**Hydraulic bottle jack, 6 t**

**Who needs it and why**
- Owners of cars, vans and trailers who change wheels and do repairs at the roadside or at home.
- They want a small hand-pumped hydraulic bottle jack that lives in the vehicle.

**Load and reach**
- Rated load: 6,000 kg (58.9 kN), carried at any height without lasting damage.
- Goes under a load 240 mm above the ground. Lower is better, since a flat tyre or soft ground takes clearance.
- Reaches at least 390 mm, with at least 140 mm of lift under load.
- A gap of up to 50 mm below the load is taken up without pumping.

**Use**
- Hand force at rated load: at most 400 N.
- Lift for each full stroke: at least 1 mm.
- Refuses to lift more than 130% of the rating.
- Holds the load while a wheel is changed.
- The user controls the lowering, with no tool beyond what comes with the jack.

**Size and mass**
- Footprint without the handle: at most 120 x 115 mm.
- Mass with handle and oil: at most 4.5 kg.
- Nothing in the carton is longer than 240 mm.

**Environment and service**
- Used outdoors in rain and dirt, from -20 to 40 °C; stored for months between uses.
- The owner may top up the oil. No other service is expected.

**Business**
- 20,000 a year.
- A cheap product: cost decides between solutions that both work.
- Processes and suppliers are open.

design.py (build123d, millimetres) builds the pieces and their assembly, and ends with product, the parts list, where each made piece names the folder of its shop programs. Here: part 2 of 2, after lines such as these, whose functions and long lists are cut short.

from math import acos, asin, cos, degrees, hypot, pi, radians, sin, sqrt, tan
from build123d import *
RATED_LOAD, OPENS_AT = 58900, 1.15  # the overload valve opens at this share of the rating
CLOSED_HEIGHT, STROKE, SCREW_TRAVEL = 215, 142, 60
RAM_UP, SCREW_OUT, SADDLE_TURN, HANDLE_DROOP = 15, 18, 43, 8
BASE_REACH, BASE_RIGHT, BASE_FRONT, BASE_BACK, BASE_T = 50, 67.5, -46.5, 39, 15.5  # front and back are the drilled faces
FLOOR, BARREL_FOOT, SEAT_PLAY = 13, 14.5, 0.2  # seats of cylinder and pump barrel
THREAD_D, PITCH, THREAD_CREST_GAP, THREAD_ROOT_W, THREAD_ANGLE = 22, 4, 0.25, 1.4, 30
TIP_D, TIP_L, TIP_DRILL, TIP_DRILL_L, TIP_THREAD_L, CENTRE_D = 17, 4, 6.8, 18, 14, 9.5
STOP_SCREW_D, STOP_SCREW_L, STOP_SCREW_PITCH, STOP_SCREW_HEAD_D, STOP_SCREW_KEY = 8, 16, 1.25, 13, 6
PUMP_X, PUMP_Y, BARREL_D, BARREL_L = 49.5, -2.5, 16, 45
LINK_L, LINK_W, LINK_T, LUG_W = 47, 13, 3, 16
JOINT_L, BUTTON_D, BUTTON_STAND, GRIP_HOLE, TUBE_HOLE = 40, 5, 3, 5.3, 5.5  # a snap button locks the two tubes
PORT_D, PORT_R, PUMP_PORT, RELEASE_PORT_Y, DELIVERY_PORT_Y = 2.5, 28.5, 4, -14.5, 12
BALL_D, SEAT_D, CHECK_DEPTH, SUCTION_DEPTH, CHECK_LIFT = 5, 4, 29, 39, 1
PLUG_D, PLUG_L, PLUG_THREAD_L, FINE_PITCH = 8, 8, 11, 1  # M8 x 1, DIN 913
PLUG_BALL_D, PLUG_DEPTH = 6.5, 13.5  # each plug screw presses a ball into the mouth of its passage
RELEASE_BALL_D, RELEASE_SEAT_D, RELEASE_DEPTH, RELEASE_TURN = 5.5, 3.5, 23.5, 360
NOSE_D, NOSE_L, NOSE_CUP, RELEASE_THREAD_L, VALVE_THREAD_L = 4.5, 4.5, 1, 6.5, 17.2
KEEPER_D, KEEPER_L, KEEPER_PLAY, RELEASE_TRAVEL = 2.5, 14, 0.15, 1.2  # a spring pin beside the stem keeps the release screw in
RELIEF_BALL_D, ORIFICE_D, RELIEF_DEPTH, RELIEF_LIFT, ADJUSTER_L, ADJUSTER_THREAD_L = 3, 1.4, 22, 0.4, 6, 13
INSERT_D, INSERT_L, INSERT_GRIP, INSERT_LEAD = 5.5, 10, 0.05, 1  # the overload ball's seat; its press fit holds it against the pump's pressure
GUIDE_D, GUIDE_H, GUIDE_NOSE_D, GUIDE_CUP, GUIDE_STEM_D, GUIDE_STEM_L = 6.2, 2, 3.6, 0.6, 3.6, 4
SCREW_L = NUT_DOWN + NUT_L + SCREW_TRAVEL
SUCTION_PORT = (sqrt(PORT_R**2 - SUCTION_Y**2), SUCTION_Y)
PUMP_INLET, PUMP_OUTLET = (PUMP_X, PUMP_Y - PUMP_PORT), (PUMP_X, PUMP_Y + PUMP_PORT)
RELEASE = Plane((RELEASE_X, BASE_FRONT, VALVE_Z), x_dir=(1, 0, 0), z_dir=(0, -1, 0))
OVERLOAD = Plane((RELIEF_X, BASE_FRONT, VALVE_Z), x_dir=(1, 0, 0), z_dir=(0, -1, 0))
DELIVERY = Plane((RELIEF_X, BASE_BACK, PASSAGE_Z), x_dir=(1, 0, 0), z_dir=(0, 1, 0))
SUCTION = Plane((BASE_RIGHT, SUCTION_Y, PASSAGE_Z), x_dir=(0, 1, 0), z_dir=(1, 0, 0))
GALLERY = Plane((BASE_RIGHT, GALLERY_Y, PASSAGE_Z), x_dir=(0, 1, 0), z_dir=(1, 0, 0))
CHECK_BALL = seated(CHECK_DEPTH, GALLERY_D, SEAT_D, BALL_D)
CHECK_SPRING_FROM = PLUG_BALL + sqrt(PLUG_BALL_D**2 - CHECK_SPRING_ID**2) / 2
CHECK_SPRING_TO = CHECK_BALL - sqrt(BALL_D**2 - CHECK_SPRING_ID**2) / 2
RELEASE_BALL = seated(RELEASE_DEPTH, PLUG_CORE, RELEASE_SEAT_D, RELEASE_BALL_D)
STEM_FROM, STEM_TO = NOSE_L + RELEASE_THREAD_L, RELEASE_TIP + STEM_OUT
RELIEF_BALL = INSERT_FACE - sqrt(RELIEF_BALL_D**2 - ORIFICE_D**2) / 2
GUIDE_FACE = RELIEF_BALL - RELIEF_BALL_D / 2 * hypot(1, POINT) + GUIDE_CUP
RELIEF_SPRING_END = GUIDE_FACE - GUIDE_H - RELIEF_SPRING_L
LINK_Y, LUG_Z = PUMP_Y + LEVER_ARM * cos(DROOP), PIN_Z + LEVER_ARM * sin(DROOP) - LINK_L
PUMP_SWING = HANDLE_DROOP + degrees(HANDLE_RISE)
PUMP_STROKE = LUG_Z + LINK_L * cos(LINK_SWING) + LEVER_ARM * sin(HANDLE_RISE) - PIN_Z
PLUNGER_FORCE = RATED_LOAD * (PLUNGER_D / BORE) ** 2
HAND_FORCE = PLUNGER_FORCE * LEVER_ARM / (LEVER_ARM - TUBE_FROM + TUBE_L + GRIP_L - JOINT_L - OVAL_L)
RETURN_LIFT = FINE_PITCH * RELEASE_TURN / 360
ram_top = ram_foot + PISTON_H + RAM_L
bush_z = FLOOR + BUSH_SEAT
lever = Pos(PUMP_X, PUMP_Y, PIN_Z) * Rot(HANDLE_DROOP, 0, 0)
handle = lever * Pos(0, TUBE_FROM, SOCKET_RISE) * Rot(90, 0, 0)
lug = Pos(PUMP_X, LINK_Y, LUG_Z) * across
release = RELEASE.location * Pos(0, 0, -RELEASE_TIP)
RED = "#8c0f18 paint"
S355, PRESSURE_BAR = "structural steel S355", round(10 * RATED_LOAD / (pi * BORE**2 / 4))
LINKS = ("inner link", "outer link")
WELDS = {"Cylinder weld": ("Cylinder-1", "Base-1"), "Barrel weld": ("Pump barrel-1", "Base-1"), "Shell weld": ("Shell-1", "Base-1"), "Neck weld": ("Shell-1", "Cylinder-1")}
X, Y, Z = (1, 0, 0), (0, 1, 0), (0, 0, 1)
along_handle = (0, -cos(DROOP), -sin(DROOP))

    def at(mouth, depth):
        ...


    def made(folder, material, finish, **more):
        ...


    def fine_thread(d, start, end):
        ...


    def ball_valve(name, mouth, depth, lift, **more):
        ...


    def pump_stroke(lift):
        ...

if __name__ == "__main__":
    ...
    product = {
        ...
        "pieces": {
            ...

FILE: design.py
            "Extension screw": made("extension_screw", "alloy steel 42CrMo4", "blackened steel", threads=[
                {"male": False, "d": STOP_SCREW_D, "pitch": STOP_SCREW_PITCH, "from": (0, 0, -SCREW_L), "to": (0, 0, TIP_THREAD_L - SCREW_L)}]),
            "Pump barrel": made("pump_barrel", S355, RED),
            "Plunger": made("plunger", "steel C45", "polished steel"),
            "Socket": made("socket", S355, RED),
            "Pivot pin": made("pivot_pin", "case-hardening steel 16MnCr5", RED, set=True),
            "Link": made("link", S355, RED),
            "Lug": made("lug", S355, RED),
            "Handle tube": made("handle_tube", S355, RED),
            "Grip tube": made("grip_tube", S355, RED),
            "Release screw": made("release_screw", "bolt steel 23MnB4", RED, threads=fine_thread(PLUG_D, NOSE_L, STEM_FROM - FINE_PITCH)),
            "Overload seat": made("overload_seat", "steel C45", "steel"),
            "Ball guide": made("ball_guide", "bolt steel 23MnB4", "steel"),
            "Check spring": made("check_spring", "spring steel", "steel"),
            "Overload spring": made("overload_spring", "spring steel", "steel"),
            "Cap": made("cap", "rubber NBR", "#e0322d rubber"),
            "Check ball": {"bought": f"BALL {BALL_D}"},
            "Plug ball": {"bought": f"BALL {PLUG_BALL_D}"},
            "Release ball": {"bought": f"BALL {RELEASE_BALL_D}"},
            "Overload ball": {"bought": f"BALL {RELIEF_BALL_D}"},
            "Ram O-ring": {"bought": "ORING 32x1.5", "material": "rubber NBR"},
            "Bush O-ring": {"bought": "ORING 35.5x1.5", "material": "rubber NBR"},
            "Plunger O-ring": {"bought": "ORING 6.5x1.5", "material": "rubber NBR"},
            "Release O-ring": {"bought": "ORING 8.5x1.5", "material": "rubber NBR"},
            "Backing ring": {"bought": "split back-up ring 6.6 x 9 x 1, PTFE", "material": "PTFE", "finish": "white plastic", "flexible": True},
            "Cup seal": {"bought": "piston seal 28 x 35 x 5, polyurethane u-cup, 700 bar on a back-up ring", "material": "TPU", "finish": "blue", "grams": 1.7},
            "Cup backing": {"bought": "back-up ring 28 x 35 x 1.5, acetal", "material": "acetal (POM)", "finish": "white plastic"},
            "Snap button": {"bought": "tube snap button 5 mm, single, for 14 mm tube", "material": "spring steel", "finish": "zinc steel", "flexible": True},
            "Snap ring": {"bought": "round wire snap ring DIN 7993 B38, in a bore 38, wire 2.5", "material": "spring steel", "finish": "blackened steel", "flexible": True},
            "Plug screw": {"bought": "set screw DIN 913 M8x1 x 8, with locking patch", "material": "alloy steel 42CrMo4", "finish": "blackened steel", "threads": fine_thread(PLUG_D, 0, -PLUG_L)},
            "Overload screw": {"bought": "set screw DIN 913 M8x1 x 6, with sealing and locking patch", "material": "alloy steel 42CrMo4", "finish": "blackened steel", "threads": fine_thread(PLUG_D, 0, -ADJUSTER_L)},
            "Strainer": {"bought": "press-in oil strainer 4 x 2, stainless gauze", "material": "stainless steel 304", "finish": "stainless steel"},
            "Stop pin": {"bought": "spring pin ISO 8752 4 x 24", "material": "spring steel", "finish": "blackened steel"},

            "Keeper pin": {"bought": "spring pin ISO 8752 2.5 x 14", "material": "spring steel", "finish": "blackened steel"},
            "Spacer": {"bought": "heavy washer DIN 7349 M6, 6.4 x 17 x 3", "material": "mild steel", "finish": "zinc steel"},
            "Clevis pin": {"bought": "clevis pin ISO2341 B 6 x 16, 1.6 mm cross hole, zinc-plated", "material": "free-cutting steel", "finish": "zinc steel"},
            "Washer": {"bought": "ISO7089 M6"},
            "Split pin": {"bought": "opened split pin ISO1234 1.6 x 12, in 6 mm pin, zinc-plated steel", "material": "mild steel", "finish": "zinc steel", "flexible": True},
            "Stop washer": {"bought": "heavy washer DIN 7349 M8, 8.4 x 21 x 4", "material": "mild steel", "finish": "zinc steel"},
            "Stop screw": {"bought": f"ISO4762 M{STOP_SCREW_D}x{STOP_SCREW_L}"},  # with a DIN 267-27 locking patch
        },
        "bodies": {
            "frame": ["Base-1"],
            "ram": ["Ram-1", "Piston-1", "Cup seal-1", "Cup backing-1"],
            "screw": ["Extension screw-1", "Stop washer-1", "Stop screw-1"],
            "plunger": ["Plunger-1", "Plunger O-ring-1", "Backing ring-1"],
            "socket": ["Socket-1", "Stop pin-1", "Pivot pin-1", "Pivot pin-2", "Spacer-1"],
            "inner link": ["Link-1"],
            "outer link": ["Link-2"],
            "handle": ["Handle tube-1"],
            "grip": ["Grip tube-1", "Snap button-1"],
            "release": ["Release screw-1", "Release O-ring-1"],
            "suction": ["Check ball-1"],
            "delivery": ["Check ball-2"],
            "return": ["Release ball-1"],
            "overload": ["Overload ball-1", "Ball guide-1"],
        },
        "joins": [  # the welds are MAG fillets
            *[[*pair, "weld"] for pair in WELDS.values()], *[[f"{name}-1", pair[0], "weld"] for name, pair in WELDS.items()], ["Lug-1", "Base-1", "weld"],
            ["Piston-1", "Ram-1", "press"], ["Cup seal-1", "Piston-1", "press"], ["Stop pin-1", "Socket-1", "press"], ["Strainer-1", "Base-1", "press"], ["Overload seat-1", "Base-1", "press"], ["Cap-1", "Base-1", "press"], ["Keeper pin-1", "Base-1", "press"],
            ["Filler plug-1", "Shell-1", "snap"], ["Snap ring-1", "Cylinder-1", "snap"], ["Snap button-1", "Grip tube-1", "snap"],
            ["Pivot pin-1", "Socket-1", "stake"], ["Pivot pin-2", "Socket-1", "stake"],
        ],
        "joints": [
            # the cup's friction holds only the idle ram; a load rests on the oil that the delivery and release balls shut in
            {"name": "lift", "type": "slide", "on": "frame", "moves": "ram", "at": (0, 0, bush_z), "axis": Z, "range": [-RAM_UP, STROKE - RAM_UP], "holds_by": ["Cup seal-1", "Cylinder-1"]},
            {"name": "extend", "type": "screw", "on": "ram", "moves": "screw", "at": (0, 0, ram_top), "axis": Z, "pitch": PITCH,
             "range": [-360 * SCREW_OUT / PITCH, 360 * (SCREW_TRAVEL - SCREW_OUT) / PITCH]},
            {"name": "plunge", "type": "slide", "on": "frame", "moves": "plunger", "at": lever.position, "axis": Z},
            {"name": "pump", "type": "hinge", "on": "plunger", "moves": "socket", "at": lever.position, "axis": (-1, 0, 0), "range": [0, PUMP_SWING], "holds_by": "hand"},
            *[{"name": body, "type": "hinge", "on": "frame", "moves": body, "at": lug.position, "axis": X} for body in LINKS],
            # the handle also turns in the socket
            {"name": "handle", "type": "slide", "on": "socket", "moves": "handle", "at": handle.position, "axis": along_handle, "range": [0, 60], "comes_out": True, "holds_by": "hand"},
            {"name": "grip", "type": "slide", "on": "handle", "moves": "grip", "at": handle.position, "axis": along_handle, "range": [0, JOINT_L + 5], "comes_out": True,
             "holds_by": ["Snap button-1", "Handle tube-1"]},
            {"name": "release", "type": "screw", "on": "frame", "moves": "release", "at": release.position, "axis": RELEASE.z_dir, "pitch": FINE_PITCH, "range": [0, 360 * RELEASE_TRAVEL / FINE_PITCH],
             "holds_by": ["Release O-ring-1", "Base-1"]},
            # no stop ends a ball's lift but its spring or the release screw; the ranges are more than the flow asks
            ball_valve("suction", SUCTION, CHECK_BALL, CHECK_LIFT),
            ball_valve("delivery", DELIVERY, CHECK_BALL, CHECK_LIFT),
            ball_valve("return", RELEASE, RELEASE_BALL, RETURN_LIFT, after={"release": RELEASE_TURN}),
            ball_valve("overload", OVERLOAD, RELIEF_BALL, RELIEF_LIFT),
        ],
        "bends": [["Snap button-1", "Handle tube-1"]],  # a thumb presses the button in first
        "loops": [{"between": [body, "socket"], "at": (PUMP_X, LINK_Y, LUG_Z + LINK_L), "axis": X} for body in LINKS],
        "stops": [
            {"joint": "lift", "at": -RAM_UP, "between": ["Piston-1", "Base-1"]},
            {"joint": "lift", "at": STROKE - RAM_UP, "between": ["Ram-1", "Guide bush-1"]},  # the bypass opens 1 mm sooner and keeps the thrust off it
            {"joint": "extend", "at": -360 * SCREW_OUT / PITCH, "between": ["Extension screw-1", "Ram-1"]},
            {"joint": "extend", "at": 360 * (SCREW_TRAVEL - SCREW_OUT) / PITCH, "between": ["Stop washer-1", "Ram-1"]},
            {"joint": "pump", "at": 0, "between": ["Socket-1", "Pump barrel-1"]},
            {"joint": "pump", "at": PUMP_SWING, "between": ["Spacer-1", "Plunger-1"]},
            {"joint": "release", "at": 360 * RELEASE_TRAVEL / FINE_PITCH, "between": ["Release screw-1", "Keeper pin-1"]},
        ],
        "springs": [
            *[{"copy": f"Check spring-{n}", "from": ["frame", at(mouth, CHECK_SPRING_FROM)], "to": [body, at(mouth, CHECK_SPRING_TO)]}
              for n, body, mouth in ((1, "suction", SUCTION), (2, "delivery", DELIVERY))],
            {"copy": "Overload spring-1", "from": ["frame", at(OVERLOAD, RELIEF_SPRING_END)], "to": ["overload", at(OVERLOAD, GUIDE_FACE - GUIDE_H)]},
        ],
        "order": [
            {"put": ["Base-1"]},
            {"put": ["Cylinder-1", "Pump barrel-1", "Lug-1"], "from": Z, "travel": 20},

            {"put": ["Cylinder weld-1", "Barrel weld-1"], "in_place": "poured"},  # laid molten
            # while all is open: the valve bores are drilled, reamed and tapped, each ball is struck into its seat to coin it,
            # the cylinder is honed, the edge of its bypass hole brushed, that of the keeper pin's hole rounded, the barrel reamed, and the whole is flushed
            {"put": ["Strainer-1"], "from": Z, "travel": 200},
            {"put": ["Shell-1"], "from": Z, "travel": 200},
            {"put": ["Shell weld-1", "Neck weld-1"], "in_place": "poured"},
            # with the bores plugged, the bush's seat and the ring's groove are cut and the two front threads chased; then the body is leak tested and painted
            *[{"put": [copy], "from": mouth.z_dir, "travel": 40} for mouth, copies in (
                (SUCTION, ["Check ball-1", "Check spring-1", "Plug ball-1", "Plug screw-1"]), (DELIVERY, ["Check ball-2", "Check spring-2", "Plug ball-2", "Plug screw-2"]),
                (GALLERY, ["Plug ball-3", "Plug screw-3"]),
                (OVERLOAD, ["Overload seat-1", "Overload ball-1", "Ball guide-1", "Overload spring-1", "Overload screw-1"]), (RELEASE, ["Release ball-1"])) for copy in copies],
            {"group": "release", "steps": [{"put": ["Release screw-1"]}, {"put": ["Release O-ring-1"], "from": Y, "travel": 20}]},
            {"put": ["@release"], "from": RELEASE.z_dir, "travel": 30},
            {"put": ["Keeper pin-1"], "from": Z, "travel": 20},
            {"group": "ram", "steps": [
                {"put": ["Ram-1"]},
                {"put": ["Extension screw-1"], "from": Z, "travel": 80, "lead": PITCH, "at": (0, 0, ram_top)},
                {"put": ["Stop washer-1"], "from": (0, 0, -1), "travel": 120},
                {"put": ["Stop screw-1"], "from": (0, 0, -1), "travel": 120},
                {"group": "piston", "steps": [{"put": ["Piston-1"]}, *[{"put": [copy], "from": Z, "travel": 20} for copy in ("Cup seal-1", "Cup backing-1")]]},
                {"put": ["@piston"], "from": (0, 0, -1), "travel": 15}]},
            {"put": ["@ram"], "from": Z, "travel": 180},
            {"group": "bush", "steps": [{"put": ["Guide bush-1"]}, {"put": ["Ram O-ring-1"], "from": (0, 0, -1), "travel": 8}, {"put": ["Bush O-ring-1"], "from": (0, 0, -1), "travel": 8}]},
            {"put": ["@bush"], "from": Z, "travel": 90},
            {"put": ["Snap ring-1"], "from": Z, "travel": 60},
            {"group": "pump", "steps": [
                {"put": ["Socket-1"]},
                {"put": ["Stop pin-1"], "from": X, "travel": 30},
                {"put": ["Plunger-1"], "from": (0, 0, -1), "travel": 25},
                {"put": ["Pivot pin-1"], "from": (-1, 0, 0), "travel": 25},
                {"put": ["Link-1", "Link-2"], "from": (0, 0, -1), "travel": 25},
                {"put": ["Spacer-1"], "from": Y, "travel": 25},
                {"put": ["Pivot pin-2"], "from": (-1, 0, 0), "travel": 25},
                {"put": ["Backing ring-1"], "from": (0, 0, -1), "travel": 10},
                {"put": ["Plunger O-ring-1"], "from": (0, 0, -1), "travel": 10}]},
            {"put": ["@pump"], "from": Z, "travel": 200},
            {"put": ["Clevis pin-1"], "from": X, "travel": 30},
            {"put": ["Washer-1"], "path": [(-8, 0, 0), (0, 30, 0)]},
            {"put": ["Split pin-1"], "from": Y, "travel": 25},
            {"put": ["Filler plug-1"], "from": Y, "travel": 15},  # after filling with ISO VG 22 oil and bleeding
            {"put": ["Cap-1"], "from": OVERLOAD.z_dir, "travel": 15},  # after the overload screw is set on the test stand
            {"group": "handle", "steps": [
                {"put": ["Grip tube-1"]},
                {"put": ["Snap button-1"], "from": -Vector(along_handle), "travel": 55},
                {"put": ["Handle tube-1"], "from": -Vector(along_handle), "travel": 50}]},
            {"put": ["@handle"], "from": along_handle, "travel": 70},
        ],
        "show": [
            {"move": {"extend": 1440}, "seconds": 1},
            *pump_stroke(35), *pump_stroke(70), *pump_stroke(105),
            {"move": {"delivery": 0, "release": RELEASE_TURN / 2}, "seconds": 0.5},
            {"move": {"return": RETURN_LIFT / 2, "lift": 0}, "seconds": 1.2},
            {"move": {"return": 0, "release": 0, "extend": 0}, "seconds": 0.8},
        ],
        "tolerances": {"Overload seat": {"features": [{"at": ((INSERT_D + INSERT_GRIP) / 2, 0, -INSERT_L / 2), "size": "h7"}]}},
        "carries": [{"on": ["Extension screw-1"], "newtons": RATED_LOAD}],
        "spec": {
            "size": [None, None, CLOSED_HEIGHT + RAM_UP + SCREW_OUT],
            "grams": 4300,
            "work": [{"drive": "pump", "by": "arm", "out": "plunge", "travel": round(PUMP_STROKE), "newtons": round(PLUNGER_FORCE)}],
            "loads": [{"in": "Cylinder-1", "bar": PRESSURE_BAR}, {"in": "Pump barrel-1", "bar": PRESSURE_BAR}, {"joint": "pump", "newtons": round(HAND_FORCE)}],
            "flows": [
                {"of": "oil", "bar": 1, "in": (*SUCTION_PORT, BASE_T + 1), "out": (*PUMP_INLET, BARREL_FOOT - 1), "open": {"suction": CHECK_LIFT}, "shut": {"suction": 0}, "bore": 0.5},
                {"of": "oil", "bar": PRESSURE_BAR, "in": (*PUMP_OUTLET, BARREL_FOOT - 1), "out": (0, 0, FLOOR + 2), "open": {"delivery": CHECK_LIFT}, "shut": {"delivery": 0}, "bore": 0.5},
                {"of": "oil", "bar": PRESSURE_BAR, "in": (0, 0, FLOOR + 2), "out": (0, -PORT_R, BASE_T + 5),
                 "open": {"release": RELEASE_TURN, "return": RETURN_LIFT}, "shut": {"release": 0, "return": 0}, "bore": 0.3},
                {"of": "oil", "bar": round(OPENS_AT * PRESSURE_BAR), "in": (*PUMP_OUTLET, BARREL_FOOT - 1), "out": (0, -PORT_R, BASE_T + 5),
                 "open": {"overload": RELIEF_LIFT}, "shut": {"overload": 0}, "bore": 0.2},
                {"of": "oil", "bar": PRESSURE_BAR, "in": (0, 0, FLOOR + 2), "out": (0, -PORT_R, BASE_T + 5), "open": {"lift": STROKE - RAM_UP}, "shut": {"lift": 0}, "bore": 0.5},
            ],
        },
    }
